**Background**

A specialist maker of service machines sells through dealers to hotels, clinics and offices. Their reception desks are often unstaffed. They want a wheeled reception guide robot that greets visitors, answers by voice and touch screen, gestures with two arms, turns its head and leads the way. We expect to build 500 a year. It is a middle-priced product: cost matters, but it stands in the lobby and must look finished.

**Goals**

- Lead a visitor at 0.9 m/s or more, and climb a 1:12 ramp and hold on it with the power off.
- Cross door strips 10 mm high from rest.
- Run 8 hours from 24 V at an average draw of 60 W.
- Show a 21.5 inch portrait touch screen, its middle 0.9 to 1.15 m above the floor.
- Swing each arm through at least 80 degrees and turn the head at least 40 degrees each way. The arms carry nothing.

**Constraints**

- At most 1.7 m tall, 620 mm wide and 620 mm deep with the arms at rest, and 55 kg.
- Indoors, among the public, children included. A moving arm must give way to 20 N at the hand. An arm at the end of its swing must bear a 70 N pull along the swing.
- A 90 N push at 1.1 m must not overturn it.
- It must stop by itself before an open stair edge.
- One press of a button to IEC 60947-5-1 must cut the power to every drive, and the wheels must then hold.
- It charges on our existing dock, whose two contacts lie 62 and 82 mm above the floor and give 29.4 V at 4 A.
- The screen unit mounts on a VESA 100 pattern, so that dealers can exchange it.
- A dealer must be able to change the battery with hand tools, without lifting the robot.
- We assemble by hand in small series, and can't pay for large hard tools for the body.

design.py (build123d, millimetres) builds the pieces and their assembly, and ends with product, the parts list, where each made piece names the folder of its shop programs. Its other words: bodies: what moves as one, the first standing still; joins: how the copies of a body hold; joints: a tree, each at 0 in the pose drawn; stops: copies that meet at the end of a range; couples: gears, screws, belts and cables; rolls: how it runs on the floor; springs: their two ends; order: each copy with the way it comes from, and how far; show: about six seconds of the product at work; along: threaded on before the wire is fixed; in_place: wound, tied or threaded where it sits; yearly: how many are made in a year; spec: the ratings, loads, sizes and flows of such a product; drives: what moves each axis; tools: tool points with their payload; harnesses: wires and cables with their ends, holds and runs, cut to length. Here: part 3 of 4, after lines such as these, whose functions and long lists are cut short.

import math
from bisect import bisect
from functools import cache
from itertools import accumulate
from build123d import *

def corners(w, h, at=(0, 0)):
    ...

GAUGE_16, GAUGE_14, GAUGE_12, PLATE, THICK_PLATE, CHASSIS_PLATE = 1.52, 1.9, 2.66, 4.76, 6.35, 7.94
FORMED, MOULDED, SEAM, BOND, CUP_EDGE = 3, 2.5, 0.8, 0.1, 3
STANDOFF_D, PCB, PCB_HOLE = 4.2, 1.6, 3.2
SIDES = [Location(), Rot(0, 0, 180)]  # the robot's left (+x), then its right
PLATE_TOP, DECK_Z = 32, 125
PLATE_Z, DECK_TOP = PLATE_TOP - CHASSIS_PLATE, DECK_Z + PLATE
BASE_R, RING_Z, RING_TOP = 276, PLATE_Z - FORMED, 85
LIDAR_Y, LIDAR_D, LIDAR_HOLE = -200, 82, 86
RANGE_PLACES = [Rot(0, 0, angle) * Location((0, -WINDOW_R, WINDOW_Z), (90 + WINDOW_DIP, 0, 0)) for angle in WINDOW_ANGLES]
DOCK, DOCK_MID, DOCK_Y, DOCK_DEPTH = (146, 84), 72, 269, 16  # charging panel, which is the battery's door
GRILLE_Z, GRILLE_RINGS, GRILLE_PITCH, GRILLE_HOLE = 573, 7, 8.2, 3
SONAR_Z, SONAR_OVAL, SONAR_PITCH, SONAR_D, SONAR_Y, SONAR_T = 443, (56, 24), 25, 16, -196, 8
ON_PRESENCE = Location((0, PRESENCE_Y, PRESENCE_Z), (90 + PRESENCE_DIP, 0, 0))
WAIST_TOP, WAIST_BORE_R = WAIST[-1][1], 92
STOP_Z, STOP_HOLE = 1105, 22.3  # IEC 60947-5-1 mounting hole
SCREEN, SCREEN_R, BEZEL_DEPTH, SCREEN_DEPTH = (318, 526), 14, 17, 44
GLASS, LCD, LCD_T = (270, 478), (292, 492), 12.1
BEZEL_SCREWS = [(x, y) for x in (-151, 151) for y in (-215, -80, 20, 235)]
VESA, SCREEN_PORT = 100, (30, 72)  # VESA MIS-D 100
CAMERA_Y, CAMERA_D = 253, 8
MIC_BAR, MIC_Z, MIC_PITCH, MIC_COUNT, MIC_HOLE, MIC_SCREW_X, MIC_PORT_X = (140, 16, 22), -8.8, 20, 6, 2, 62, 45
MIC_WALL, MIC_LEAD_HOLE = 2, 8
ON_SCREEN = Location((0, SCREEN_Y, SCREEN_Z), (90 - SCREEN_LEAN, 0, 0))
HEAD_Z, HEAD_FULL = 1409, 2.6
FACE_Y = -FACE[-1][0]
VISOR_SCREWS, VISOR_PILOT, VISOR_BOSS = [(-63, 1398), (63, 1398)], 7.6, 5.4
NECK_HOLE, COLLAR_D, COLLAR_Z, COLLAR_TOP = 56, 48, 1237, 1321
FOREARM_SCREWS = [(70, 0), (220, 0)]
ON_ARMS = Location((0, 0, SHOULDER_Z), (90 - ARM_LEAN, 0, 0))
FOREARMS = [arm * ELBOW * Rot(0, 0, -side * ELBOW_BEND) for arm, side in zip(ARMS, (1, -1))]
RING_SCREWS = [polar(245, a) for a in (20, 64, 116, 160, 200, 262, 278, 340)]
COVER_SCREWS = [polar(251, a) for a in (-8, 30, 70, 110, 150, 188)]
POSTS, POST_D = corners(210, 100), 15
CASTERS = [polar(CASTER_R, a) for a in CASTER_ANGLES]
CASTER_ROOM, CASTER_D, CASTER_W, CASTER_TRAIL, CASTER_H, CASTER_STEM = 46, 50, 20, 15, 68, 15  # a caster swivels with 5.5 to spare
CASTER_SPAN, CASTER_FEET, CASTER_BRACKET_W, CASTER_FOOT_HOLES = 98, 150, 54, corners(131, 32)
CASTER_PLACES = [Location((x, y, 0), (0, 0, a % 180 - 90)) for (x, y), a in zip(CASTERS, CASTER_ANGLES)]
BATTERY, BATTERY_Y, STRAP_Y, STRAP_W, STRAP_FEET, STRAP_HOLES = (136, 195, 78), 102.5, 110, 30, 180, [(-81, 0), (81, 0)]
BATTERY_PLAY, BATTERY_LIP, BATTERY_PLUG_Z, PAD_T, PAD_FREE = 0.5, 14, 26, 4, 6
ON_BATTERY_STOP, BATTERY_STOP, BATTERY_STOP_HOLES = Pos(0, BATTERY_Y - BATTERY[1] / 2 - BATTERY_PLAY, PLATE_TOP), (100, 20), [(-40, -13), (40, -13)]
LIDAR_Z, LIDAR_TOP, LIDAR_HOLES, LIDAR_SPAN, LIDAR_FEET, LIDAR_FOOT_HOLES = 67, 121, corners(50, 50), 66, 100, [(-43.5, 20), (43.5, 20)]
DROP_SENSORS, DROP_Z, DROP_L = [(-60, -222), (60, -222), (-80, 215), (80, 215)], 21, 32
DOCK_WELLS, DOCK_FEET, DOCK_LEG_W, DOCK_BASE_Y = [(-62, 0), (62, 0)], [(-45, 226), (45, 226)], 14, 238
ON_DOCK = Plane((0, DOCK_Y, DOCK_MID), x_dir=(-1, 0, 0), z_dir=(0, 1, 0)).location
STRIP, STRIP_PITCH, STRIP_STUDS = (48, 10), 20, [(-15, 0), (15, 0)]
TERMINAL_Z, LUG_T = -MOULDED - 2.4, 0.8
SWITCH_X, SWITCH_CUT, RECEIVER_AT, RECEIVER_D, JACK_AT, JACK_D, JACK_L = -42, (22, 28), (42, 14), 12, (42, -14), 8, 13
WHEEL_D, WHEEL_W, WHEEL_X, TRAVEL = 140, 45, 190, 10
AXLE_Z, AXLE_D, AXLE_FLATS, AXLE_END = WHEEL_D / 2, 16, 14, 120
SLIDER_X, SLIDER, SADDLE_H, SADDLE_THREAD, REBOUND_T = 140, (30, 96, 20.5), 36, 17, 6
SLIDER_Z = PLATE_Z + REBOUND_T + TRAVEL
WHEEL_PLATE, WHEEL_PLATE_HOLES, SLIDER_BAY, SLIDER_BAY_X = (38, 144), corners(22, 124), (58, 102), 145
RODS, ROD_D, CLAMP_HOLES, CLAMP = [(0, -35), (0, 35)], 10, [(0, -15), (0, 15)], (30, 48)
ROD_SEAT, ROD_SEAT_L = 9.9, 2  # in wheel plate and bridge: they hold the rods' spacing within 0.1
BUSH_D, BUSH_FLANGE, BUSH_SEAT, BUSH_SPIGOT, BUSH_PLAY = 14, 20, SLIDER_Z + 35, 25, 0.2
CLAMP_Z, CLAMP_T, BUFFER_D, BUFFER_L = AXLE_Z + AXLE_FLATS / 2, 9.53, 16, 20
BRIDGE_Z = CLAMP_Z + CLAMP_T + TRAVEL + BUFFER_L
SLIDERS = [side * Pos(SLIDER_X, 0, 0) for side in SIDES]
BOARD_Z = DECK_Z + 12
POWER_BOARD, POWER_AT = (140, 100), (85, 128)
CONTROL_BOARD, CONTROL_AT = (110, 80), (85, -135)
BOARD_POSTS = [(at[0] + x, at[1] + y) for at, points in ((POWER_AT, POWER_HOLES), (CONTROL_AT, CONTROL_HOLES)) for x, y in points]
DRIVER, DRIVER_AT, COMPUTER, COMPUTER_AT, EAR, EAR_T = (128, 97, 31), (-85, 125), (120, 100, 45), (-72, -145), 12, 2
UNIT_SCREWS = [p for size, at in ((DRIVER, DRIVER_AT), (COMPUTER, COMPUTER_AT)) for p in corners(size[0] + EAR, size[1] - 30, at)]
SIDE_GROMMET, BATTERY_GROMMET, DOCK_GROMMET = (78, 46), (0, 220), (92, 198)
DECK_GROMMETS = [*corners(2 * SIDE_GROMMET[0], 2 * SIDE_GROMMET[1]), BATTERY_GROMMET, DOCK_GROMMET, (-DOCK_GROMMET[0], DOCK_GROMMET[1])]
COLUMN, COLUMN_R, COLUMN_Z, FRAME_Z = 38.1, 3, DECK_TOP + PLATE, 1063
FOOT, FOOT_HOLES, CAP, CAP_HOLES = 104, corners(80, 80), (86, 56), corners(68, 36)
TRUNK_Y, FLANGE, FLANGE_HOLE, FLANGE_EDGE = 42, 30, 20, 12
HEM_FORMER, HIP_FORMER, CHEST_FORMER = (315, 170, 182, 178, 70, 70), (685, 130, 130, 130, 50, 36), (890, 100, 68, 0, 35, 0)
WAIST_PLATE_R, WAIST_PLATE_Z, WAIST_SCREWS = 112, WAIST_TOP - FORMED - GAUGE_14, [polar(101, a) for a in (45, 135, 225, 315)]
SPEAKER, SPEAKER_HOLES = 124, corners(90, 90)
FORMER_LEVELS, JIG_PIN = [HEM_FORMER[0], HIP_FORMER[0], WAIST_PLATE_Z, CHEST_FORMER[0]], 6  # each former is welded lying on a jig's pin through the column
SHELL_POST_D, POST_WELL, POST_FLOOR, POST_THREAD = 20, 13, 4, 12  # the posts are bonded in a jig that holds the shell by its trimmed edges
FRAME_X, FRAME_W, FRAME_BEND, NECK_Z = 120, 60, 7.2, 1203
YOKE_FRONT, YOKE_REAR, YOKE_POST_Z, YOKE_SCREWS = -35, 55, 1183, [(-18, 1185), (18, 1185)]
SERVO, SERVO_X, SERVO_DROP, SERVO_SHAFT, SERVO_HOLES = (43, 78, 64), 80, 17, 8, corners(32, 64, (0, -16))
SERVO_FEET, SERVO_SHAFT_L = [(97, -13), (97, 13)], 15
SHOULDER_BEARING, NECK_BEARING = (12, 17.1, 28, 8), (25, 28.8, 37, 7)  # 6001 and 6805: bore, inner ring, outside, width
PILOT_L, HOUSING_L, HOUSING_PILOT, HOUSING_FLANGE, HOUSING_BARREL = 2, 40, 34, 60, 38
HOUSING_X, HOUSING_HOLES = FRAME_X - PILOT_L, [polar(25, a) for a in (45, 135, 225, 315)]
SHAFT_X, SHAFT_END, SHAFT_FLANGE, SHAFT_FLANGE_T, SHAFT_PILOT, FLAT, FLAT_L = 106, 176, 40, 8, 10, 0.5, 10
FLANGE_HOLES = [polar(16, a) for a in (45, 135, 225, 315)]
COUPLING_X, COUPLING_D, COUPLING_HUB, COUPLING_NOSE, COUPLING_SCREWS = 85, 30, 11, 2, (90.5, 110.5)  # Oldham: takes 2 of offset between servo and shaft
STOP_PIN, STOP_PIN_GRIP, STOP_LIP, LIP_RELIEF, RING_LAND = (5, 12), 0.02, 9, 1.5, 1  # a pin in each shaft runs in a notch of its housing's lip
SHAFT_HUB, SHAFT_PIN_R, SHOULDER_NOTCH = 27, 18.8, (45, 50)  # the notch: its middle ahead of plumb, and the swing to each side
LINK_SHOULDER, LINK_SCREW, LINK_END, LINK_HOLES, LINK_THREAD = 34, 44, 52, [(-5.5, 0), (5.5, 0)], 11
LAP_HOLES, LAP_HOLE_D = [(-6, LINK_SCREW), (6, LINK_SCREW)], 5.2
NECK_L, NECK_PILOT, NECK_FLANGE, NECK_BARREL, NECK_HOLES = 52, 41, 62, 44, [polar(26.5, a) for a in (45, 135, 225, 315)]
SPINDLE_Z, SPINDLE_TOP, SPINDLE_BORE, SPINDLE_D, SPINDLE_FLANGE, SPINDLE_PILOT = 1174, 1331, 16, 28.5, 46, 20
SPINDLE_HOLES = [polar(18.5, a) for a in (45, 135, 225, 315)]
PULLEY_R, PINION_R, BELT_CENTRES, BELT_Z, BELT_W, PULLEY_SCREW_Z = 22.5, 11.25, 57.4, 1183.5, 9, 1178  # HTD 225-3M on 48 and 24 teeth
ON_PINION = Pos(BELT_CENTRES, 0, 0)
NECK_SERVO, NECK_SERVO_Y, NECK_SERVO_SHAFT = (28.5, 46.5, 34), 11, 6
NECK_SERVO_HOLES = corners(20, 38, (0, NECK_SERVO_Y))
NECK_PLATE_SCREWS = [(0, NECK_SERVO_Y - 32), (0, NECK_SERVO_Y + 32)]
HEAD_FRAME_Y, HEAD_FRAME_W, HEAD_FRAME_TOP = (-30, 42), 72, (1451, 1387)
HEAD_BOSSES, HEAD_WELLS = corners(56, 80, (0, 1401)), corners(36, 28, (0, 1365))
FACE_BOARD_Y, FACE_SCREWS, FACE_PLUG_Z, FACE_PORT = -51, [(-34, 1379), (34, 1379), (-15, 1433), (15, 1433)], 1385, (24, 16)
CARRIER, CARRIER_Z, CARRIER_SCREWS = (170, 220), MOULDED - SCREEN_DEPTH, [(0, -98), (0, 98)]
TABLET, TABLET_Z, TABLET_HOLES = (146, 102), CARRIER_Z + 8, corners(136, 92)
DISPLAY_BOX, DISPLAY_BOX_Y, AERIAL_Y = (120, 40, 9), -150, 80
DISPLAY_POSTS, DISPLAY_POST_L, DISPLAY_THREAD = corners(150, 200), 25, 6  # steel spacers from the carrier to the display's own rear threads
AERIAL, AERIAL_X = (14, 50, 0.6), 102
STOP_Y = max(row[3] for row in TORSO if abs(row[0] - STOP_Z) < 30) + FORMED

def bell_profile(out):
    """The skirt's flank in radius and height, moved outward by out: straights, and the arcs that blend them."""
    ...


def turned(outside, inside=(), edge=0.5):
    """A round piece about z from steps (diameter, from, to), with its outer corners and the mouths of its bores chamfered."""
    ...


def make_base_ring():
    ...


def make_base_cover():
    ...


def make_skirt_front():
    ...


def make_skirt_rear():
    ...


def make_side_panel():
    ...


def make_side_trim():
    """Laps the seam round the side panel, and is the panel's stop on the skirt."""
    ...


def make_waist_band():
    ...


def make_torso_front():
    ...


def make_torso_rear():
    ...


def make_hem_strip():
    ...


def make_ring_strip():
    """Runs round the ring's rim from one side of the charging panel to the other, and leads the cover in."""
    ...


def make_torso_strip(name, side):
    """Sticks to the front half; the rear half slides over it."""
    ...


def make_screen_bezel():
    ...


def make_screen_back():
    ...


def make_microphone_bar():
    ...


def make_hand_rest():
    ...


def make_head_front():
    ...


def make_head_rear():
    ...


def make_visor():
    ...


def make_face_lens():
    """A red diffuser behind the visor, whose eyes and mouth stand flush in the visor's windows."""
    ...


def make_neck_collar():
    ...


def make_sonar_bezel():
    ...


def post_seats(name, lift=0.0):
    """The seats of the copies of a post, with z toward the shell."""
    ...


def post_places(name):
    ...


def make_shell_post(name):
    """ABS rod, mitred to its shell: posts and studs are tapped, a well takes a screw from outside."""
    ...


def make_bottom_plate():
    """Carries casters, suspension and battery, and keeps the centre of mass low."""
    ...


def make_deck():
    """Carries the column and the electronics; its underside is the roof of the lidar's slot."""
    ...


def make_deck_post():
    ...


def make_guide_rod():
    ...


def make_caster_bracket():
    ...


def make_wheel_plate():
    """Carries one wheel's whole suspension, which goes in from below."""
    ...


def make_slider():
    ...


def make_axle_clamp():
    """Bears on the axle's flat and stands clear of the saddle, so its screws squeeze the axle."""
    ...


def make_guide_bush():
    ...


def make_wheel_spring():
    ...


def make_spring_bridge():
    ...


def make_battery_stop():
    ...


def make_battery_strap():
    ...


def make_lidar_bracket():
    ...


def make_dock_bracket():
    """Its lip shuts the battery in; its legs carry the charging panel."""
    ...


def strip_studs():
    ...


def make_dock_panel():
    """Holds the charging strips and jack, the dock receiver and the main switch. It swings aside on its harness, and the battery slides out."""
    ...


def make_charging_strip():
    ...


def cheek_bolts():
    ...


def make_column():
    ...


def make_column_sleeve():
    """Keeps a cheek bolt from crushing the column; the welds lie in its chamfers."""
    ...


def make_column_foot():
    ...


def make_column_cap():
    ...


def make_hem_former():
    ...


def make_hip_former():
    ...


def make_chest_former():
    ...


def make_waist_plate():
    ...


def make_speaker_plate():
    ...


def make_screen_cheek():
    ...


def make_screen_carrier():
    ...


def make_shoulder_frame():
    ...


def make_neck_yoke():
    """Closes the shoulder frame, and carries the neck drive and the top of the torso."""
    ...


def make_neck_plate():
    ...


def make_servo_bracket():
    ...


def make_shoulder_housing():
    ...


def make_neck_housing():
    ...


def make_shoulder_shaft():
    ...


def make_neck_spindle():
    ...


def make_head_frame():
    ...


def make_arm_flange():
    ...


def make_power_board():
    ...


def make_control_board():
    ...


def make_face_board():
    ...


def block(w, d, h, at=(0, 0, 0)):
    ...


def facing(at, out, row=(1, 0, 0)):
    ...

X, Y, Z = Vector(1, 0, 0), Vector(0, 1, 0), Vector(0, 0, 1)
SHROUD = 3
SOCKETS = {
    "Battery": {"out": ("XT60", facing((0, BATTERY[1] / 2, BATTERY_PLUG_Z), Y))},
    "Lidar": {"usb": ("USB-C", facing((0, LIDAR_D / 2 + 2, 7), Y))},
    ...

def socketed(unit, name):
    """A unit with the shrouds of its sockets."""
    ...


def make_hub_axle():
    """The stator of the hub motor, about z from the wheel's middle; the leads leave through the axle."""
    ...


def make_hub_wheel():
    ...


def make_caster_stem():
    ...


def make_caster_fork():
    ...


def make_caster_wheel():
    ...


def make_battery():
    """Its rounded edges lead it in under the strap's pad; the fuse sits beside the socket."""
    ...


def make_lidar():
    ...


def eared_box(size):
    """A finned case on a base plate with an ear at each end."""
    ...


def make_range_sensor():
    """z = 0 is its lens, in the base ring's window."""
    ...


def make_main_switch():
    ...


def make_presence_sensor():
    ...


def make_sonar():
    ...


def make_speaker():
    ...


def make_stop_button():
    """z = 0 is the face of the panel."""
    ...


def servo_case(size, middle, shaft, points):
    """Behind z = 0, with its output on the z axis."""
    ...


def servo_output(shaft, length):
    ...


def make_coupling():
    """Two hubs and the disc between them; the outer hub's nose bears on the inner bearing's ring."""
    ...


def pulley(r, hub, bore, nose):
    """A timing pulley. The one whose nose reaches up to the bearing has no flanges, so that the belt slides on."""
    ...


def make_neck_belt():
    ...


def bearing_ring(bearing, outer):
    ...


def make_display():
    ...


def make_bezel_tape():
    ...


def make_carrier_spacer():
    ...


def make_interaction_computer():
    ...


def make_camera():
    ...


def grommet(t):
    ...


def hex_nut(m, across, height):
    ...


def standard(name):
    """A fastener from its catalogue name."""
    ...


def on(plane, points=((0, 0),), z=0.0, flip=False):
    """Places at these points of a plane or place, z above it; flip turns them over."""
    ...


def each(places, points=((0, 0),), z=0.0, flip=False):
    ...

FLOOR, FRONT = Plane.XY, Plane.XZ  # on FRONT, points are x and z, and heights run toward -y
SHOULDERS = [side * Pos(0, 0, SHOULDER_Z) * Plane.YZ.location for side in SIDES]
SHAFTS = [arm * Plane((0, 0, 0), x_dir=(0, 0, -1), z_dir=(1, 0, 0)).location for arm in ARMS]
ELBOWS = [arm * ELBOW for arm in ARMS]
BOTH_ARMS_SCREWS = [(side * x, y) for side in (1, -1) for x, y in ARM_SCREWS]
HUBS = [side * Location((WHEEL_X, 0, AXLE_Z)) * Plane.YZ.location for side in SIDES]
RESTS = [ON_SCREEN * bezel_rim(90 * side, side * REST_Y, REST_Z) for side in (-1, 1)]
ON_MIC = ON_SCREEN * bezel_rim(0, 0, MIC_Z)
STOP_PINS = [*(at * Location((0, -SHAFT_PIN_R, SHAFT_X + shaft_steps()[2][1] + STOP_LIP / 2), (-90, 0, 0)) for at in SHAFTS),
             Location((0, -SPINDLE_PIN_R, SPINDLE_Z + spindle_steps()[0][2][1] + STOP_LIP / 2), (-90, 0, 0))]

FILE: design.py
SHOULDER_BEARINGS = [HOUSING_X, HOUSING_X + HOUSING_L - SHOULDER_BEARING[3]]
NECK_BEARINGS = [NECK_Z - PILOT_L, NECK_Z - PILOT_L + NECK_L - NECK_BEARING[3]]
SKIRT_WELLS, TORSO_WELLS = post_seats("Hem well") + post_seats("Hip well"), post_seats("Waist well") + post_seats("Nape well")
UNITS = {
    "Battery-1": Location((0, BATTERY_Y, PLATE_TOP)),
    "Lidar-1": Location((0, LIDAR_Y, LIDAR_Z)),
    "Wheel driver-1": Location((*DRIVER_AT, DECK_TOP)),
    "Navigation computer-1": Location((*COMPUTER_AT, DECK_TOP)),
    "Speaker-1": Location((0, -COLUMN / 2 - GAUGE_14, GRILLE_Z), (90, 0, 0)),
    "Ultrasonic sensor-1": Location((0, SONAR_Y + SONAR_T, SONAR_Z), (90, 0, 0)),
    "Presence sensor-1": ON_PRESENCE,
    "Neck servo-1": ON_PINION * Pos(0, 0, NECK_Z + GAUGE_12) * Rot(0, 180, 0),
    "Interaction computer-1": ON_SCREEN * Pos(0, 0, TABLET_Z),
    "Display-1": ON_SCREEN,
    **{f"Range sensor-{k}": place for k, place in enumerate(RANGE_PLACES, 1)},
    **{f"Shoulder servo-{k}": place for k, place in enumerate(each(SHOULDERS, z=SERVO_X), 1)},
}

# Fasteners: catalogue name and places
# Screws and set screws in metal get medium thread locker, kept off the plastics; it isn't drawn
FASTENERS = {
    "Caster nut": ("ISO7040 M8", each(CASTER_PLACES, z=CASTER_H + GAUGE_12)),
    "Caster foot screw": ("ISO4762 M4x8", each(CASTER_PLACES, CASTER_FOOT_HOLES, PLATE_TOP + GAUGE_12)),
    "Rod screw": ("ISO7380 M6x12", each(SLIDERS, RODS, PLATE_Z - PLATE, True)),
    "Wheel plate screw": ("ISO7380 M4x12", each(SLIDERS, WHEEL_PLATE_HOLES, PLATE_Z - PLATE, True)),
    "Bridge screw": ("ISO7380 M6x12", each(SLIDERS, RODS, BRIDGE_Z + PLATE)),
    "Clamp screw": ("ISO4762 M6x25", each(SLIDERS, CLAMP_HOLES, CLAMP_Z + CLAMP_T)),
    "Strap screw": ("ISO4762 M4x8", on(Pos(0, STRAP_Y), STRAP_HOLES, PLATE_TOP + GAUGE_16)),
    "Battery stop screw": ("ISO4762 M4x8", on(ON_BATTERY_STOP, BATTERY_STOP_HOLES, GAUGE_14)),
    "Lidar screw": ("ISO7380 M3x8", on(Pos(0, LIDAR_Y), LIDAR_HOLES, LIDAR_Z - GAUGE_14, True)),
    "Lidar foot screw": ("ISO4762 M4x8", on(Pos(0, LIDAR_Y), LIDAR_FOOT_HOLES, PLATE_TOP + GAUGE_14)),
    "Strip stud": ("STUD M3x12", on(ON_DOCK, strip_studs(), GAUGE_16, True)),
    "Strip nut": ("ISO4032 M3", on(ON_DOCK, strip_studs(), -MOULDED, True)),
    "Terminal nut": ("ISO4032 M3", on(ON_DOCK, strip_studs()[1::2], TERMINAL_Z - LUG_T, True)),
    "Dock nut": ("CLINCH M4", on(ON_DOCK, DOCK_WELLS, -DOCK_DEPTH - GAUGE_12, True)),
    "Dock screw": ("ISO4762 M4x8", on(ON_DOCK, DOCK_WELLS, MOULDED - DOCK_DEPTH)),
    "Dock foot screw": ("ISO4762 M4x8", on(FLOOR, DOCK_FEET, PLATE_TOP + GAUGE_12)),
    "Post screw": ("ISO7380 M8x20", on(FLOOR, POSTS, PLATE_Z, True)),
    "Deck screw": ("ISO7380 M8x20", on(FLOOR, POSTS, DECK_TOP)),
    "Foot nut": ("CLINCH M6", on(FLOOR, FOOT_HOLES, DECK_Z, True)),
    "Board standoff": ("STANDOFF M3x12", on(FLOOR, BOARD_POSTS, DECK_Z)),
    "Cover screw": ("ISO7380 M4x8", on(FLOOR, COVER_SCREWS, DECK_Z - FORMED, True)),
    "Ring screw": ("ISO7380 M4x8", on(FLOOR, RING_SCREWS, RING_Z, True)),
    "Board screw": ("ISO7380 M3x8", on(FLOOR, BOARD_POSTS, BOARD_Z + PCB)),
    "Unit screw": ("ISO4762 M4x6", on(FLOOR, UNIT_SCREWS, DECK_TOP + EAR_T)),
    "Foot screw": ("ISO4762 M6x16", on(FLOOR, FOOT_HOLES, COLUMN_Z)),
    "Former nut": ("CLINCH M4", each(SKIRT_WELLS + TORSO_WELLS[:2], z=-GAUGE_14, flip=True)),
    "Waist nut": ("CLINCH M4", on(FLOOR, WAIST_SCREWS, WAIST_PLATE_Z, True)),
    "Waist screw": ("ISO7380 M4x8", on(FLOOR, WAIST_SCREWS, WAIST_TOP)),
    "Speaker screw": ("ISO4762 M4x10", on(FRONT * Pos(0, GRILLE_Z), SPEAKER_HOLES, COLUMN / 2, True)),
    "Cheek bolt": ("ISO4762 M6x55", on(Plane.YZ, cheek_bolts(), COLUMN / 2 + GAUGE_12)),
    "Cheek nut": ("ISO7040 M6", on(Plane.YZ, cheek_bolts(), -COLUMN / 2 - GAUGE_12, True)),
    "Frame nut": ("CLINCH M5", on(FLOOR, CAP_HOLES, FRAME_Z + PLATE)),
    "Frame screw": ("ISO4762 M5x12", on(FLOOR, CAP_HOLES, FRAME_Z - PLATE, True)),
    "Housing screw": ("ISO4762 M4x12", each(SHOULDERS, HOUSING_HOLES, FRAME_X - PLATE, True)),
    "Servo screw": ("ISO7380 M3x8", each(SHOULDERS, SERVO_HOLES, SERVO_X + GAUGE_12)),
    "Servo foot nut": ("CLINCH M4", each(SIDES, SERVO_FEET, FRAME_Z + PLATE + GAUGE_12)),
    "Servo foot screw": ("ISO4762 M4x10", each(SIDES, SERVO_FEET, FRAME_Z, True)),
    "Coupling screw": ("ISO4026 M6x8", [at * Location((0, d / 2 - FLAT + 8, x), (-90, 0, 0)) for at in SHAFTS for x, d in zip(COUPLING_SCREWS, (SERVO_SHAFT, SHOULDER_BEARING[0]))]),
    "Yoke nut": ("CLINCH M4", each(TORSO_WELLS[2:], z=-GAUGE_12, flip=True)),
    "Yoke screw": ("ISO7380 M4x8", each([side * Plane.YZ.location for side in SIDES], YOKE_SCREWS, FRAME_X + GAUGE_12)),
    "Neck housing screw": ("ISO7380 M4x10", on(FLOOR, NECK_HOLES, NECK_Z - GAUGE_12, True)),
    "Neck servo screw": ("ISO7380 M3x8", on(ON_PINION, NECK_SERVO_HOLES, NECK_Z, True)),
    "Neck plate screw": ("ISO4762 M4x8", on(ON_PINION, NECK_PLATE_SCREWS, NECK_Z + GAUGE_12)),
    "Pulley screw": ("ISO4026 M4x6", [Location((x, d / 2 - FLAT + 6, PULLEY_SCREW_Z), (-90, 0, 0)) for x, d in ((0, NECK_BEARING[0]), (BELT_CENTRES, NECK_SERVO_SHAFT))]),
    "Spindle screw": ("ISO4762 M4x8", on(FLOOR, SPINDLE_HOLES, SPINDLE_TOP + GAUGE_14)),
    "Head nut": ("CLINCH M4", on(FRONT, HEAD_WELLS, GAUGE_14 - HEAD_FRAME_Y[1])),
    "Head front screw": ("TAPPING 2.9x9.5", on(FRONT, HEAD_BOSSES, -HEAD_FRAME_Y[0] - GAUGE_14, True)),
    "Head rear screw": ("ISO4762 M4x8", on(FRONT, HEAD_WELLS, -HEAD_FRAME_Y[1] - MOULDED, True)),
    "Face screw": ("TAPPING 2.9x9.5", on(FRONT, FACE_SCREWS, PCB - FACE_BOARD_Y)),
    "Visor screw": ("TAPPING 2.9x9.5", on(FRONT, VISOR_SCREWS, -FACE_Y - MOULDED, True)),
    "Skirt front screw": ("SEMS M4x12", each(post_seats("Hem post") + post_seats("Hip post"), z=-GAUGE_14, flip=True)),
    "Skirt rear screw": ("SEMS M4x12", each(SKIRT_WELLS, z=POST_FLOOR)),
    "Panel screw": ("SEMS M4x12", each([seat for pair in zip(post_seats("Hem stud"), post_seats("Hip stud")) for seat in pair], z=-GAUGE_14, flip=True)),
    "Torso front screw": ("SEMS M4x12", each(post_seats("Waist post", -GAUGE_14) + post_seats("Chest post", -GAUGE_12), flip=True)),
    "Torso rear screw": ("SEMS M4x12", each(TORSO_WELLS, z=POST_FLOOR)),

    "Carrier nut": ("CLINCH M4", on(ON_SCREEN, corners(VESA, VESA) + CARRIER_SCREWS, CARRIER_Z + GAUGE_14)),
    "Carrier standoff": ("STANDOFF M3x8", on(ON_SCREEN, TABLET_HOLES, CARRIER_Z)),
    "Carrier screw": ("ISO7380 M4x8", on(ON_SCREEN, CARRIER_SCREWS, -SCREEN_DEPTH, True)),
    "Spacer screw": ("ISO7380 M4x8", on(ON_SCREEN, DISPLAY_POSTS, CARRIER_Z, True)),
    "Computer screw": ("ISO7380 M3x8", on(ON_SCREEN, TABLET_HOLES, TABLET_Z + PCB)),
    "Microphone screw": ("TAPPING 2.9x9.5", on(ON_MIC, [(-MIC_SCREW_X, 0), (MIC_SCREW_X, 0)], -MOULDED, True)),
    "Rest screw": ("ISO7380 M3x8", each(RESTS, z=-MOULDED, flip=True)),
    "Bezel screw": ("TAPPING 2.9x9.5", on(ON_SCREEN, BEZEL_SCREWS, -BEZEL_DEPTH - MOULDED, True)),
    "VESA screw": ("ISO4762 M4x10", on(ON_SCREEN, corners(VESA, VESA), -SCREEN_DEPTH - GAUGE_12, True)),
    "Flange screw": ("ISO4762 M4x12", each(SHAFTS, FLANGE_HOLES, SHAFT_END + PLATE)),
    "Link screw": ("ISO4762 M5x12", [at * Location((x, PLATE / 2, z), (-90, 0, 0)) for at in ELBOWS for x, z in LAP_HOLES]),
    "Elbow screw": ("ISO4762 M4x16", each(ELBOWS, LINK_HOLES, -THICK_PLATE / 2, True)),
    "Arm insert": ("INSERT M4x6", on(ON_ARMS, BOTH_ARMS_SCREWS, PLATE / 2, True)),
    "Arm screw": ("ISO4762 M4x12", on(ON_ARMS, BOTH_ARMS_SCREWS, -PLATE / 2 - MOULDED, True)),
    "Forearm insert": ("INSERT M4x6", each(FOREARMS, FOREARM_SCREWS, THICK_PLATE / 2, True)),
    "Forearm screw": ("ISO4762 M4x16", each(FOREARMS, FOREARM_SCREWS, -THICK_PLATE / 2 - MOULDED, True)),
}


def copies(piece, places):
    return [place * piece for place in places]


def fasteners(name):
    return copies(standard(FASTENERS[name][0]), FASTENERS[name][1])


def shell_posts(name):
    return copies(make_shell_post(name), post_places(name))


# ---- Wiring
HANDS = [(1, "left", 1), (2, "right", -1)]  # copy number, name, sign of x
LINK_NETS = ["+5V", "GND", "CAN_H", "CAN_L", "RS485_A", "RS485_B", "EYES", "MOUTH", "ENABLE", "STOP_SENSE", "BAT_SENSE", "DOCK_SENSE", "DROP_3", "DOCK_IR", "DROP_4", "GND"]
FRONT_PINS = {**{f"DROP_{k}": ["+5V", "GND", f"DROP_{k}"] for k in (1, 2)}, **{f"RANGE_{k}": [f"RANGE_{k}", "GND", "+5V"] for k in (1, 2, 3)}}
COLOURS = ["red", "black", "yellow", "green", "blue", "white", "orange", "brown", "violet", "grey"]
BRACKET_TOP, SKIRT_LEAD_ANGLE = CASTER_H + GAUGE_12, -57


def inside_skirt(z):
    """A place on the skirt's inner wall, on the line that the sensors' lead runs down."""
    r, lower = (bell_profile(-FORMED - 1.5 * BOND)[0].intersect(Axis((0, height, 0), X)).vertices()[0].X for height in (z, z - 1))
    return Rot(0, 0, SKIRT_LEAD_ANGLE) * facing((r, 0, z), (-1, 0, r - lower), Y)


# Tie mounts: the copy that each sticks to, and its place, with the bundle along y.
TIE_MOUNTS = {
    **{f"plate {name}": ("Bottom plate-1", facing((x, y, PLATE_TOP), Z, row)) for name, x, y, row in (("right", -50, -112, -Y), ("left", 45, -100, -Y), ("front", 18, -150, X),
                                                                                                    ("drop", 56, -140, X), ("lidar", -52, -78, (0.5, 0.87, 0)))},
    **{f"caster {k}": (f"Caster bracket-{k}", CASTER_PLACES[k - 1] * Pos(-side * 20, 0, BRACKET_TOP)) for k, side in ((1, -1), (3, 1))},
    **{f"deck {k}": ("Deck-1", facing((x, y, DECK_TOP), Z, row)) for k, (x, y, row) in enumerate(((122, 10, -X), (122, -30, -X), (50, -80, Y), (22, 65, Y), (-40, 190, Y), (44, 190, Y)), 1)},
    **{f"column {z}": ("Column-1", facing((0, COLUMN / 2, z), Y, -X)) for z in (230, 370, 495, 625, 750, 847, 970)},
    "door": ("Dock panel-1", ON_DOCK * facing((SWITCH_X + 4, 28, -MOULDED), -Z, Y)),
    "column side": ("Column-1", facing((COLUMN / 2, 2, 918), X, -Z)),
    "foot": ("Column foot-1", facing((-37, 4, COLUMN_Z), Z, X)),
    **{f"skirt {z}": ("Skirt front-1", inside_skirt(z)) for z in (700, 555, 410, 265)},
    "servo gap": ("Shoulder servo-1", facing((SERVO_X - SERVO[2], 0, 1120), -X, -Y)),
    "servo back": ("Shoulder servo-1", facing((66, SERVO[0] / 2, 1135), Y, -X)),
    "head": ("Head frame-1", facing((0, HEAD_FRAME_Y[0] + GAUGE_14, 1361), Y, -X)),
}


def way(place, local=(0, 0, 1)):
    return [round(v, 6) + 0.0 for v in (place * Pos(*local)).position - place.position]


def spot(place, *local):
    return [round(v, 2) + 0.0 for v in (place * Pos(*local)).position]


def plug(copy, name, **more):
    kind, place = SOCKETS[copy.split("-")[0]][name]
    place = UNITS[copy] * place
    return {"on": copy, "by": kind, "at": spot(place, 0, 0, SHROUD), "out": way(place), "row": way(place, X), **more}


def wire_end(copy, by, place, at, out, row=X, **more):
    return {"on": copy, "by": by, "at": spot(place, *at), "out": way(place, out), "row": way(place, row), **more}


def header(board, number, **more):
    return {"board": f"{board} board-1", "ref": f"J{number}", **more}


def neck_plug(side, mate):
    return {"by": "JST SM 4", "at": [10, 34, 1086], "out": [0, side, 0], "row": [1, 0, 0], "mates": f"{mate}.neck"}


def stop_plug(side, mate, **more):
    return {"by": "Micro-Fit 2x2", "at": [0, 66, 1000], "out": [side, 0, 0], "row": [0, 0, 1], "mates": f"{mate}.stop", **more}


def ties(bundle, *names, **more):
    """Ties on these mounts, round a bundle of that diameter."""
    places = {name: (k, place) for k, (name, (carrier, place)) in enumerate(TIE_MOUNTS.items(), 1) if name in names}
    return {name: {"tie": f"Tie mount-{k}", "at": spot(place, 0, 0, 4.2 + bundle / 2), "along": way(place, Y), **more} for name, (k, place) in places.items()}


def post_tie(k, bundle, z):
    x, y = POSTS[k - 1]
    return {"tie": f"Deck post-{k}", "at": [x - math.copysign((POST_D + bundle) / 2 + 0.2, x), y, z], "along": [0, 0, 1]}


def display_tape(x):
    return {"by": "tape", "on": "Display-1", "at": spot(ON_SCREEN, x, 175, -MOULDED - LCD_T - 1.2), "along": way(ON_SCREEN, Y)}


def fork(at, along):
    return {"at": list(at), "along": list(along)}


def covered(cover, *via):
    return {"via": list(via), "cover": cover}


def wires(nets, a, b, size, amps, first=1):
    """Wires from the pins of a, in turn, to those of b from first on. The pair that carries the current is red and black."""
    pair = next(([net, "GND"] for net in nets if net in ("+5V", "VSERVO")), nets[:2])
    return [[net, f"{a}.{k + 1}", f"{b}.{k + first}", f"{size} {COLOURS[pair.index(net) if net in pair else 2 + (k - 2) % 8]}", amps if net in pair else 0.01] for k, net in enumerate(nets)]


def ready_made(name, after, kind, d, amps, a, b, *via, **holds):
    return {"name": name, "after": after, "ends": {"a": a, "b": b}, "holds": holds, "runs": [["a", *via, "b"]], "cables": [{"kind": kind, "d": d, "from": "a", "to": "b", "amps": amps}]}


def jumper(name, after, nets, size, amps, a, b, *via, **holds):
    return {"name": name, "after": after, "ends": {"a": a, "b": b}, "holds": holds, "runs": [covered("twisted", "a", *via, "b")], "wires": wires(nets, "a", "b", size, amps)}


def motor_harness(k, hand, side, *to_driver, **holds):
    return {"name": f"{hand.capitalize()} motor", "after": "Wheel driver-1",
            "ends": {"motor": wire_end(f"Hub motor stator-{k}", "lead", HUBS[k - 1], (0, 0, AXLE_END - WHEEL_X), -Z, pitch=0.8),
                     "phases": plug("Wheel driver-1", f"{hand} phases"), "sensors": plug("Wheel driver-1", f"{hand} sensors"), "brake": plug("Wheel driver-1", f"{hand} brake")},
            "holds": {"post": post_tie(3 + side, 6, 98), **holds},
            "runs": [covered("braid", "motor", 95, [side * 97, 6, 67], [side * 92, 38, 70], "post", *to_driver, "fork"),
                     ["fork", 40, "phases"], ["fork", 55, "sensors"], ["fork", 75, "brake"]],
            "wires": [*([f"{hand} {net}", f"motor.{n}", f"phases.{n}", f"AWG18 silicone {COLOURS[n + 1]}", 5] for n, net in enumerate("UVW", 1)),
                      *wires([f"{hand} {net}" for net in ("5V", "0V", "Hall U", "Hall V", "Hall W", "encoder A", "encoder B")], "sensors", "motor", "AWG28 flex", 0.05, 4),
                      *wires([f"{hand} brake+", f"{hand} brake-"], "brake", "motor", "AWG26 flex", 0.35, 11)]}


# Rails
#   PACK          battery, 21 to 29.4 V, through its own 20 A fuse                                   Battery harness
#   BAT           PACK through F1 15 A on the power board; the charger joins here                    Dock harness
#   +24V          BAT through the main switch, so the robot charges while it is off                  Dock harness
#   CHARGE, JACK  dock or plug-in charger, 29.4 V 4 A: a diode each, then a fuse of 7 A              Dock harness
#   VM            +24V through relay K1, 16 A: wheel driver, 8.3 A                                   Driver power
#   VSERVO        VM through 3 A: the three servos, 2 A                                              Trunk, Shoulder link, Neck link
#   +12V_SCREEN   converter U1, 5 A: interaction computer, amplifier, display and camera, 3.4 A      Trunk
#   +12V_NAV      converter U3, 3 A: navigation computer and lidar, 1.5 A                            Deck harness
#   +5V           converter U2, 3 A: control board, sensors and face, 0.6 A                          Deck harness
# Drives and inputs
#   hub motors, with Hall sensors and encoders    wheel driver, on the control board's CAN           Left motor, Right motor, Driver CAN
#   shoulder and neck servos, with encoders       their own drivers, on the control board's RS-485   Trunk, Shoulder link, Neck link
#   wheel brakes, on without current              wheel driver: 57 N, 1.2 m/s2, and a ramp of 1:12   Left motor, Right motor
#   stop button, first contact                    wheel driver's stop input: torque off, brakes on   Stop lead, Trunk
#   stop button, second contact                   K1's coil: it cuts VM and VSERVO at once           Stop lead, Trunk
#   drop, range and dock sensors                  control board                                      Front sensors, Rear sensors, Dock harness
#   charger on the strips or in the jack          control board: it doesn't drive on the cord      Dock harness, Deck harness
#   ultrasonic and presence sensors               control board                                      Skirt sensors
#   lidar                                         navigation computer                                Lidar cable
#   display, camera, microphones, loudspeaker     interaction computer, which has its fan on board   the screen's cables, Trunk
SERVO_BUS, FACE_NETS, STOP_NETS = ["GND", "VSERVO", "RS485_A", "RS485_B"], ["+5V", "GND", "EYES", "MOUTH"], ["STOP_FEED", "STOP_BACK", "BRAKE", "BRAKE_COMMON"]
HARNESSES = [
    {"name": "Battery harness", "after": "Power board-1", "ends": {"pack": plug("Battery-1", "out", keyed="male here, female at the board"), "board": header("Power", 1)},
     "runs": [covered("sleeve", "pack", 345, [0, 238, 85], [*BATTERY_GROMMET, 130], [25, 205, 205], [105, 160, 222], "board")],
     "wires": [["PACK", "pack.2", "board.2", "AWG12 red", 13], ["GND", "pack.1", "board.1", "AWG12 black", 13]]},
    {"name": "Dock harness", "after": "Jack nut-1",
     "ends": {**{name: wire_end(f"Strip nut-{k}", "ring M3", ON_DOCK, (*strip_studs()[k - 1], TERMINAL_Z), -X, -Z) for name, k in (("plus", 2), ("minus", 4))},
              "receiver": wire_end("Dock receiver-1", "lead", ON_DOCK, (*RECEIVER_AT, -14), -Z), "jack": wire_end("Charging jack-1", "solder", ON_DOCK, (*JACK_AT, -JACK_L), -Z, pitch=4),
              "switch": wire_end("Main switch-1", "spade 6.3", ON_DOCK, (SWITCH_X, 0, -18), -Z, Y, pitch=11),
              **{name: header("Power", number, after="@charging panel") for name, number in (("charge", 2), ("main", 10), ("signals", 11))}},
     "holds": {**ties(6.2, "door"), "low": fork((*DOCK_GROMMET, 108), Z), "high": fork((98, 190, 190), (0.3, -0.6, 0.7))},
     "runs": [["plus", 50, [16, 256, 94], "door"], ["minus", 75, [14, 252, 72], [18, 253, 92], "door"], ["receiver", 95, [-30, 247, 98], [0, 258, 101], "door"],
              ["jack", 120, [-34, 241, 74], [-18, 250, 96], [5, 258, 100], "door"], ["door", 135, [66, 243, 101], [104, 232, 92], [102, 208, 84], "low"],
              ["switch", 125, [60, 214, 74], [84, 234, 68], [104, 222, 68], [94, 202, 82], "low"],
              covered("braid", "low", 85, [*DOCK_GROMMET, 150], "high"), ["high", 55, "charge"], ["high", 52, "main"], ["high", 70, "signals"]],
     "wires": [["BAT", "main.1", "switch.1", "AWG14 silicone red", 13], ["+24V", "switch.2", "main.2", "AWG14 silicone orange", 13],
               ["CHARGE", "plus.1", "charge.1", "AWG18 silicone red", 4], ["GND", "minus.1", "charge.2", "AWG18 silicone black", 4],
               *wires(["JACK", "GND"], "jack", "charge", "AWG18 silicone", 4, 3), *wires(["+5V", "GND", "DOCK_IR"], "receiver", "signals", "AWG26", 0.01)]},
    {"name": "Rear sensors", "after": "Power board-1",
     "ends": {"board": header("Power", 7), **{f"DROP_{k}": wire_end(f"Drop sensor-{k}", "lead", Pos(*DROP_SENSORS[k - 1]), (0, 0, DROP_Z + DROP_L), Z) for k in (3, 4)}},
     "holds": ties(2.2, "deck 5", "deck 6"),
     "runs": [["DROP_3", 145, [-86, 200, 120], [-72, 194, 146], "deck 5", 100, [5, 178, 165], "board"], ["DROP_4", 140, [84, 200, 120], [72, 194, 146], "deck 6", 75, [22, 182, 162], "board"]],
     "wires": [wire for k, net in enumerate(("DROP_3", "DROP_4")) for wire in wires(["+5V", "GND", net], net, "board", "AWG26", 0.02, 3 * k + 1)]},
    motor_harness(*HANDS[0], 115, [*SIDE_GROMMET, 135], [56, 58, 148], "deck 4", 80, [-6, 66, 160], fork=fork((-12, 72, 196), (-0.5, 0.6, 0.5)), **ties(6, "deck 4")),
    motor_harness(*HANDS[1], 150, [-SIDE_GROMMET[0], SIDE_GROMMET[1], 135], [-86, 58, 185], fork=fork((-120, 90, 203), (-1, 0.5, -0.3))),
    {"name": "Driver power", "after": "Wheel driver-1", "ends": {"a": header("Power", 3, keyed="male here, female at the driver"), "b": plug("Wheel driver-1", "power")}, "runs": [["a", 95, [0, 150, 197], "b"]],
     "wires": [["GND", "a.1", "b.1", "AWG14 silicone black", 8.3], ["VM", "a.2", "b.2", "AWG14 silicone red", 8.3]]},
    jumper("Driver CAN", "Wheel driver-1", ["CAN_H", "CAN_L", "GND"], "AWG26", 0.03, header("Power", 4), plug("Wheel driver-1", "can"), 90, [0, 134, 183]),
    {"name": "Deck harness", "after": "Control board-1",
     "ends": {"power": header("Power", 8), "control": header("Control", 1), "supply": header("Power", 9), "computer": plug("Navigation computer-1", "power")},
     "holds": {**ties(6.7, "deck 1", "deck 2"), **ties(2.8, "deck 3")},
     "runs": [["power", 100, [110, 68, 163], [120, 36, 141], "deck 1"], ["supply", 100, [130, 68, 163], [124, 36, 141], "deck 1"], covered("spiral", "deck 1", 40, "deck 2"),
              ["deck 2", 100, [120, -60, 143], [117, -88, 165], "control"], ["deck 2", 115, [114, -68, 137], "deck 3", 90, [22, -88, 141], [12, -118, 153], "computer"]],
     "wires": [*wires(LINK_NETS, "power", "control", "AWG26", 0.4), *wires(["+12V_NAV", "GND"], "supply", "computer", "AWG22", 1.5)]},
    jumper("Serial link", "Control board-1", ["TXD", "RXD", "GND"], "AWG26", 0.01, header("Control", 4), plug("Navigation computer-1", "serial"), 60, [25, -155, 166]),
    ready_made("Lidar cable", "Navigation computer-1", "USB cable", 3.2, 0.5, plug("Lidar-1", "usb"), plug("Navigation computer-1", "usb"),
               95, [-12, -100, 55], "plate lidar", 90, [-88, -56, 50], "post", 100, [-80, -42, 130], post=post_tie(1, 3.2, 85), **ties(3.2, "plate lidar")),
    {"name": "Front sensors", "after": "Control board-1",
     "ends": {"board": header("Control", 2), **{f"RANGE_{k}": plug(f"Range sensor-{k}", "out") for k in (1, 2, 3)},
              **{f"DROP_{k}": wire_end(f"Drop sensor-{k}", "lead", Pos(*DROP_SENSORS[k - 1]), (0, 0, DROP_Z + DROP_L), Z) for k in (1, 2)}},
     "holds": {**ties(2.2, "caster 1", "caster 3", "plate front", "plate drop"), **ties(3.6, "plate right", "plate left"), "post": post_tie(3, 4.6, 98)},
     "runs": [["RANGE_1", 100, [-160, -196, 84], "caster 1", 105, [-78, -136, 60], "plate right", 100, "plate left", 118, [84, -75, 48], "post"], ["DROP_1", 135, [-58, -205, 69], [-52, -150, 49], "plate right"],
              ["RANGE_2", 150, [0, -252, 73], [6, -238, 54], [14, -200, 42], "plate front", 65, "plate left"], ["RANGE_3", 100, [160, -196, 84], "caster 3", 145, [92, -80, 70], "post"],
              ["DROP_2", 105, [58, -205, 69], "plate drop", 145, [86, -72, 50], "post"], covered("braid", "post", 147, [80, -48, 130], [78, -76, 177], "board")],
     "wires": [wire for k, (net, pins) in enumerate(FRONT_PINS.items()) for wire in wires(pins, net, "board", "AWG26", 0.03, 3 * k + 1)]},
    {"name": "Skirt sensors", "after": "Ultrasonic sensor-1",
     "ends": {"presence": plug("Presence sensor-1", "out"), "sonar": plug("Ultrasonic sensor-1", "out"), "board": header("Control", 3, after="@skirt front")},
     "holds": ties(3.4, *(name for name in TIE_MOUNTS if name.startswith("skirt"))),
     "runs": [["presence", 115, [25, -112, 744], [66, -118, 726], "skirt 700", 148, "skirt 555", 148, "skirt 410", 150, "skirt 265", 130, "board"], ["sonar", 135, [25, -158, 443], [90, -158, 431], "skirt 410"]],
     "wires": [*wires(["+5V", "GND", "TRIGGER", "ECHO"], "sonar", "board", "AWG26", 0.02), *wires(["+5V", "GND", "DEPTH_TX", "DEPTH_RX"], "presence", "board", "AWG26", 0.08, 5)]},
    {"name": "Trunk", "after": "Frame screw-1",
     "ends": {"power": header("Power", 5), "signals": header("Power", 6), "navigation": plug("Navigation computer-1", "ethernet"), "speaker": plug("Speaker-1", "in"),
              "ethernet": plug("Interaction computer-1", "ethernet"), "screen": plug("Interaction computer-1", "power"), "audio": plug("Interaction computer-1", "speaker"),
              "servo": plug("Shoulder servo-2", "lower -1"), "neck": neck_plug(1, "Face lead"), "brake": plug("Wheel driver-1", "stop"),
              "stop": stop_plug(1, "Stop lead")},
     "holds": {**ties(8, *(name for name in TIE_MOUNTS if name.startswith("column"))), **ties(3.8, "foot"), "chest": fork((0, -42, 970), (-0.1, -0.3, 1)), "nape": fork((0, 40, 1030), Z)},
     "runs": [["power", 115, [28, 60, 190], "column 230"], ["signals", 130, [20, 92, 180], [10, 52, 197], "column 230"], ["navigation", 80, "foot", 125, [-24, 36, 165], "column 230"],
              covered("braid", "column 230", 143, [0, 38, 316], "column 370", 126, "column 495", 131, "column 625", 128, [0, 38, 686], "column 750", 101, [0, 38, 809], "column 847"),
              covered("twisted", "column 495", 145, [12, 30, 463], [38, -10, 461], "speaker"),
              ["column 847", 115, [4, 40, 891], [22, 30, 914], "column side", 90, [22, -34, 931], "chest"], ["chest", 80, "ethernet"], ["chest", 85, "screen"], ["chest", 80, "audio"],
              covered("braid", "column 847", 135, [-4, 39, 891], "column 970", 65, "nape"), ["nape", 90, [-28, 48, 1077], "servo"], ["nape", 145, [25, 52, 1054], [52, 62, 1025], "stop"],
              ["nape", 70, "neck"], ["brake", 120, [-30, 42, 180], "column 230"]],
     "wires": [["VSERVO", "power.1", "servo.2", "AWG22 orange", 2], ["GND", "power.4", "servo.1", "AWG22 black", 2], ["RS485_A", "signals.1", "servo.3", "AWG26 yellow", 0.03],
               ["RS485_B", "signals.2", "servo.4", "AWG26 green", 0.03], ["+12V_SCREEN", "power.2", "screen.1", "AWG20 red", 3.4], ["GND", "power.5", "screen.2", "AWG20 black", 3.4],
               ["STOP_FEED", "power.3", "stop.1", "AWG24 violet", 0.03], ["STOP_BACK", "power.6", "stop.2", "AWG24 grey", 0.03],
               *wires(STOP_NETS[2:], "brake", "stop", "AWG24", 0.01, 3), *wires(FACE_NETS, "neck", "signals", "AWG26", 0.11, 3), *wires(["SPEAKER+", "SPEAKER-"], "audio", "speaker", "AWG24", 1.1)],
     "cables": [{"kind": "Cat6 slim patch cable", "d": 3.8, "from": "navigation", "to": "ethernet", "amps": 0.05}]},
    {"name": "Stop lead", "after": "Stop button nut-1",
     "ends": {"button": wire_end("Stop button-1", "ferrule", Pos(0, STOP_Y, STOP_Z), (0, -24, -11), -Z, Y, pitch=5), "stop": stop_plug(-1, "Trunk", after="@torso rear")},
     "runs": [covered("sleeve", "button", 150, [-25, 70, 1060], [-54, 64, 1025], "stop")], "wires": wires(STOP_NETS, "button", "stop", "AWG24", 0.03)},
    {"name": "Face lead", "after": "Frame screw-1", "ends": {"neck": neck_plug(-1, "Trunk"), "face": header("Face", 1)}, "holds": {**ties(2.4, "servo gap"), **ties(2.4, "head", after="Head front screw-1")},
     "runs": [covered("sleeve", "neck", 50, "servo gap", 260, [0, 0, 1175], [0, 0, 1330], "head", 41, [0, -30, FACE_PLUG_Z], "face")], "wires": wires(FACE_NETS, "neck", "face", "AWG28 flex", 0.11)},
    jumper("Shoulder link", "Frame screw-1", SERVO_BUS, "AWG22", 1.2, plug("Shoulder servo-2", "upper -1"), plug("Shoulder servo-1", "upper 1"), 100, [0, 52, 1138]),
    jumper("Neck link", "Frame screw-1", SERVO_BUS, "AWG22", 0.4, plug("Shoulder servo-1", "lower 1"), plug("Neck servo-1", "bus"),
           80, [50, 46, 1099], "servo back", 120, [90, 38, 1181], [98, 28, 1211], **ties(3.8, "servo back")),
    ready_made("Video cable", "Carrier spacer-1", "LVDS cable", 3.5, 0.8, plug("Display-1", "video"), plug("Interaction computer-1", "video"), 99),
    ready_made("Touch cable", "Carrier spacer-1", "USB cable", 2.4, 0.1, plug("Display-1", "touch"), plug("Interaction computer-1", "touch"), 99),
    jumper("Backlight lead", "Carrier spacer-1", ["+12V_SCREEN", "GND", "LIGHT_ON", "LIGHT_DIM"], "AWG24", 1.2, plug("Display-1", "backlight"), plug("Interaction computer-1", "backlight"), 99),
    jumper("Camera lead", "Carrier spacer-1", ["VBUS", "GND", "D+", "D-"], "AWG28", 0.2, wire_end("Camera-1", "lead", ON_SCREEN, (0, CAMERA_Y - 2, -MOULDED - BOND - 6), -Z),
           plug("Interaction computer-1", "camera"), 85, spot(ON_SCREEN, 0, 243, -18), "tape", 138, spot(ON_SCREEN, -42, 110, -26), tape=display_tape(0)),
    jumper("Microphone lead", "Carrier spacer-1", ["VBUS", "GND", "D+", "D-"], "AWG28", 0.1, wire_end("Microphone array-1", "lead", ON_MIC, (MIC_PORT_X, -2.7, 9), (0, 0.5, -0.87)),
           plug("Interaction computer-1", "microphones"), 105, spot(ON_MIC, MIC_PORT_X, 0, -2), spot(ON_SCREEN, MIC_PORT_X, 243, -18), "tape", 138, spot(ON_SCREEN, 4, 110, -26), tape=display_tape(MIC_PORT_X)),
    *(ready_made(f"{hand.capitalize()} aerial lead", "Computer screw-1", "coax", 1.13, 0.01, wire_end(f"Aerial-{k}", "lead", ON_SCREEN, (side * AERIAL_X, AERIAL_Y - AERIAL[1] / 2, CARRIER_Z + 1), -Y),
                 plug("Interaction computer-1", f"aerial {side}", exit=[side, 0, 0]), 60) for k, hand, side in HANDS),
]


if __name__ == "__main__":
    assembly = Compound(children=[
        Location((0, 0, PLATE_Z)) * make_bottom_plate(),  # Bottom plate-1
        *copies(make_caster_bracket(), each(CASTER_PLACES, z=PLATE_TOP)),  # Caster bracket
        *copies(make_caster_stem(), CASTER_PLACES),  # Caster stem
        *copies(make_caster_fork(), on(FLOOR, CASTERS)),  # Caster fork
        *copies(make_caster_wheel(), [Location((x, y + CASTER_TRAIL, CASTER_D / 2), (0, 90, 0)) for x, y in CASTERS]),  # Caster wheel
        *copies(make_wheel_plate(), each(SLIDERS, z=PLATE_Z - PLATE)),  # Wheel plate
        *copies(make_guide_rod(), each(SLIDERS, RODS, PLATE_Z - ROD_SEAT_L)),  # Guide rod
        *copies(turned([(BUSH_FLANGE, 0, REBOUND_T)], [(ROD_D - 0.5, 0, REBOUND_T)], 0), each(SLIDERS, RODS, PLATE_Z)),  # Rebound washer
        *copies(make_slider(), each(SLIDERS, z=SLIDER_Z)),  # Slider
        *copies(make_guide_bush(), each(SLIDERS, RODS, SLIDER_Z)),  # Guide bush
        *copies(make_hub_axle(), HUBS),  # Hub motor stator
        *copies(make_hub_wheel(), HUBS),  # Hub motor wheel
        *copies(make_axle_clamp(), each(SLIDERS, z=CLAMP_Z)),  # Axle clamp
        *copies(make_wheel_spring(), each(SLIDERS, RODS, BUSH_SEAT)),  # Wheel spring
        *copies(make_spring_bridge(), each(SLIDERS, z=BRIDGE_Z)),  # Spring bridge
        *copies(turned([(BUFFER_D, -BUFFER_L, 0), (5, 0, 6)]), each(SLIDERS, z=BRIDGE_Z)),  # Bump buffer
        ON_BATTERY_STOP * make_battery_stop(),  # Battery stop-1
        UNITS["Battery-1"] * socketed(make_battery(), "Battery"),  # Battery-1
        Location((0, STRAP_Y, PLATE_TOP + BATTERY[2] + PAD_T - PAD_FREE)) * block(BATTERY[0] - 10, STRAP_W, PAD_FREE),  # Battery pad-1
        Location((0, STRAP_Y, PLATE_TOP)) * make_battery_strap(),  # Battery strap-1
        Location((0, LIDAR_Y, PLATE_TOP)) * make_lidar_bracket(),  # Lidar bracket-1
        UNITS["Lidar-1"] * socketed(make_lidar(), "Lidar"),  # Lidar-1
        *copies(turned([(12, 0, DROP_L)]), on(FLOOR, DROP_SENSORS, DROP_Z)),  # Drop sensor
        *copies(hex_nut(12, 15, 4), on(FLOOR, DROP_SENSORS, PLATE_TOP)),  # Drop sensor nut
        Location((0, 0, PLATE_TOP)) * make_dock_bracket(),  # Dock bracket-1
        ON_DOCK * make_dock_panel(),  # Dock panel-1
        *copies(make_charging_strip(), on(ON_DOCK, [(0, STRIP_PITCH / 2), (0, -STRIP_PITCH / 2)])),  # Charging strip
        ON_DOCK * Pos(SWITCH_X, 0) * make_main_switch(),  # Main switch-1
        ON_DOCK * Pos(*RECEIVER_AT) * turned([(RECEIVER_D, -14, 0), (RECEIVER_D + 3, 0, 1.5)]),  # Dock receiver-1
        ON_DOCK * Pos(*JACK_AT) * turned([(6.5, -JACK_L, -8), (JACK_D, -8, 0), (10, 0, 2)], [(1, -JACK_L, -7), (5.6, -7, 2)], 0),  # Charging jack-1
        ON_DOCK * Location((*JACK_AT, -MOULDED), (180, 0, 0)) * hex_nut(JACK_D, 13, 4),  # Jack nut-1
        *copies(make_deck_post(), on(FLOOR, POSTS, PLATE_TOP)),  # Deck post
        Location((0, 0, DECK_Z)) * make_deck(),  # Deck-1
        *copies(grommet(PLATE), on(FLOOR, DECK_GROMMETS, DECK_Z)),  # Deck grommet
        Location() * make_base_cover(),  # Base cover-1
        Location() * make_base_ring(),  # Base ring-1
        *copies(socketed(make_range_sensor(), "Range sensor"), RANGE_PLACES),  # Range sensor
        Location((*POWER_AT, BOARD_Z)) * make_power_board(),  # Power board-1
        Location((*CONTROL_AT, BOARD_Z)) * make_control_board(),  # Control board-1
        UNITS["Wheel driver-1"] * socketed(eared_box(DRIVER), "Wheel driver"),  # Wheel driver-1
        UNITS["Navigation computer-1"] * socketed(eared_box(COMPUTER), "Navigation computer"),  # Navigation computer-1
        Location((0, 0, DECK_TOP)) * make_column_foot(),  # Column foot-1
        Location((0, 0, COLUMN_Z)) * make_column(),  # Column-1
        *copies(make_column_sleeve(), on(Plane.YZ, cheek_bolts(), -COLUMN / 2)),  # Column sleeve
        Location((0, 0, FRAME_Z - PLATE)) * make_column_cap(),  # Column cap-1
        Location((0, 0, HEM_FORMER[0])) * make_hem_former(),  # Hem former-1
        Location((0, 0, HIP_FORMER[0])) * make_hip_former(),  # Hip former-1
        Location((0, 0, WAIST_PLATE_Z)) * make_waist_plate(),  # Waist plate-1
        Location((0, 0, CHEST_FORMER[0])) * make_chest_former(),  # Chest former-1
        *copies(grommet(GAUGE_14), [Pos(0, TRUNK_Y, z) for z in FORMER_LEVELS]),  # Trunk grommet
        Location((0, -COLUMN / 2, GRILLE_Z), (90, 0, 0)) * make_speaker_plate(),  # Speaker plate-1
        UNITS["Speaker-1"] * socketed(make_speaker(), "Speaker"),  # Speaker-1
        Location() * make_waist_band(),  # Waist band-1
        Location() * make_skirt_front(),  # Skirt front-1
        Location() * make_skirt_rear(),  # Skirt rear-1
        UNITS["Ultrasonic sensor-1"] * make_sonar_bezel(),  # Sonar bezel-1
        UNITS["Ultrasonic sensor-1"] * socketed(make_sonar(), "Ultrasonic sensor"),  # Ultrasonic sensor-1
        UNITS["Presence sensor-1"] * socketed(make_presence_sensor(), "Presence sensor"),  # Presence sensor-1
        *copies(make_side_panel(), SIDES),  # Side panel
        *copies(make_side_trim(), SIDES),  # Side trim
        *shell_posts("Hem post"),  # Hem post
        *shell_posts("Hem well"),  # Hem well
        *shell_posts("Hem stud"),  # Hem stud
        *shell_posts("Hip post"),  # Hip post
        *shell_posts("Hip well"),  # Hip well
        *shell_posts("Hip stud"),  # Hip stud
        *shell_posts("Waist post"),  # Waist post
        *shell_posts("Waist well"),  # Waist well
        *shell_posts("Chest post"),  # Chest post
        *shell_posts("Nape well"),  # Nape well
        *copies(make_hem_strip(), SIDES),  # Hem strip
        Location() * make_ring_strip(),  # Ring strip-1
        Location() * make_torso_strip("flank", 1),  # Left flank strip-1
        Location() * make_torso_strip("flank", -1),  # Right flank strip-1
        Location() * make_torso_strip("shoulder", 1),  # Left shoulder strip-1
        Location() * make_torso_strip("shoulder", -1),  # Right shoulder strip-1
        Location((0, 0, FRAME_Z)) * make_shoulder_frame(),  # Shoulder frame-1
        *copies(make_shoulder_housing(), [at * Rot(0, 0, 2 * SHOULDER_NOTCH[0] * k) for k, at in enumerate(each(SHOULDERS, z=HOUSING_X))]),  # Shoulder housing
        *copies(bearing_ring(SHOULDER_BEARING, True), [at * Pos(0, 0, x) for at in SHOULDERS for x in SHOULDER_BEARINGS]),  # Shoulder bearing outer
        *copies(bearing_ring(SHOULDER_BEARING, False), [at * Pos(0, 0, x) for at in SHOULDERS for x in SHOULDER_BEARINGS]),  # Shoulder bearing inner
        *copies(make_shoulder_shaft(), each(SHAFTS, z=SHAFT_X)),  # Shoulder shaft
        *copies(turned([(STOP_PIN[0], 0, STOP_PIN[1])]), STOP_PINS),  # Stop pin
        *copies(make_coupling(), each(SHAFTS, z=COUPLING_X)),  # Shoulder coupling
        *copies(make_servo_bracket(), each(SIDES, [(SERVO_X, 0)], FRAME_Z + PLATE)),  # Servo bracket
        *copies(socketed(servo_case(SERVO, -SERVO_DROP, SERVO_SHAFT, SERVO_HOLES), "Shoulder servo"), each(SHOULDERS, z=SERVO_X)),  # Shoulder servo
        *copies(servo_output(SERVO_SHAFT, SERVO_SHAFT_L), each(SHAFTS, z=SERVO_X)),  # Shoulder servo output
        Location((0, 0, NECK_Z)) * make_neck_yoke(),  # Neck yoke-1
        Location((0, 0, NECK_Z - PILOT_L)) * make_neck_housing(),  # Neck housing-1
        *copies(bearing_ring(NECK_BEARING, True), [Pos(0, 0, z) for z in NECK_BEARINGS]),  # Neck bearing outer
        *copies(bearing_ring(NECK_BEARING, False), [Pos(0, 0, z) for z in NECK_BEARINGS]),  # Neck bearing inner
        Location((0, 0, COLLAR_Z)) * make_neck_collar(),  # Neck collar-1

        Location((0, 0, SPINDLE_Z)) * make_neck_spindle(),  # Neck spindle-1
        Location((0, 0, SPINDLE_Z)) * pulley(PULLEY_R, 38, NECK_BEARING[0], True),  # Neck pulley-1
        ON_PINION * Pos(0, 0, SPINDLE_Z) * pulley(PINION_R, 18, NECK_SERVO_SHAFT, False),  # Neck pinion-1
        Location((0, 0, BELT_Z)) * make_neck_belt(),  # Neck belt-1
        ON_PINION * Pos(0, 0, NECK_Z) * make_neck_plate(),  # Neck plate-1
        UNITS["Neck servo-1"] * socketed(servo_case(NECK_SERVO, NECK_SERVO_Y, NECK_SERVO_SHAFT, NECK_SERVO_HOLES), "Neck servo"),  # Neck servo-1
        UNITS["Neck servo-1"] * servo_output(NECK_SERVO_SHAFT, NECK_Z + GAUGE_12 - SPINDLE_Z),  # Neck servo output-1
        Location() * make_torso_front(),  # Torso front-1
        Location() * make_torso_rear(),  # Torso rear-1
        Location((0, STOP_Y, STOP_Z), (-90, 0, 0)) * make_stop_button(),  # Stop button-1
        Location((0, STOP_Y - FORMED - BOND, STOP_Z), (90, 0, 0)) * hex_nut(22, 25, 4),  # Stop button nut-1
        *copies(make_screen_cheek(), [ON_SCREEN * side for side in SIDES]),  # Screen cheek
        ON_SCREEN * make_screen_back(),  # Screen back-1
        ON_SCREEN * Pos(0, 0, CARRIER_Z) * make_screen_carrier(),  # Screen carrier-1
        UNITS["Interaction computer-1"] * socketed(make_interaction_computer(), "Interaction computer"),  # Interaction computer-1
        *copies(block(*AERIAL), on(ON_SCREEN, [(AERIAL_X, AERIAL_Y), (-AERIAL_X, AERIAL_Y)], CARRIER_Z)),  # Aerial
        ON_SCREEN * make_screen_bezel(),  # Screen bezel-1
        ON_SCREEN * Pos(0, 0, -MOULDED - BOND) * make_bezel_tape(),  # Bezel tape-1
        ON_SCREEN * socketed(make_display(), "Display"),  # Display-1
        *copies(make_carrier_spacer(), on(ON_SCREEN, DISPLAY_POSTS, CARRIER_Z + GAUGE_14)),  # Carrier spacer
        ON_SCREEN * Pos(0, CAMERA_Y) * make_camera(),  # Camera-1
        ON_MIC * make_microphone_bar(),  # Microphone bar-1
        ON_MIC * Location((0, MIC_WALL + BOND - MIC_BAR[1] / 2, 0), (-1, 0, 0)) * block(108, 3, 12, (0, 1.5, 5)),  # Microphone array-1
        *copies(make_hand_rest(), RESTS),  # Hand rest
        Location((0, 0, SPINDLE_TOP)) * make_head_frame(),  # Head frame-1
        Location() * make_head_front(),  # Head front-1
        Location((0, FACE_BOARD_Y, HEAD_Z), (90, 0, 0)) * make_face_board(),  # Face board-1
        Location() * make_visor(),  # Visor-1
        Location() * make_face_lens(),  # Face lens-1
        Location() * make_head_rear(),  # Head rear-1
        *copies(make_arm_flange(), each(SHAFTS, z=SHAFT_END)),  # Arm flange
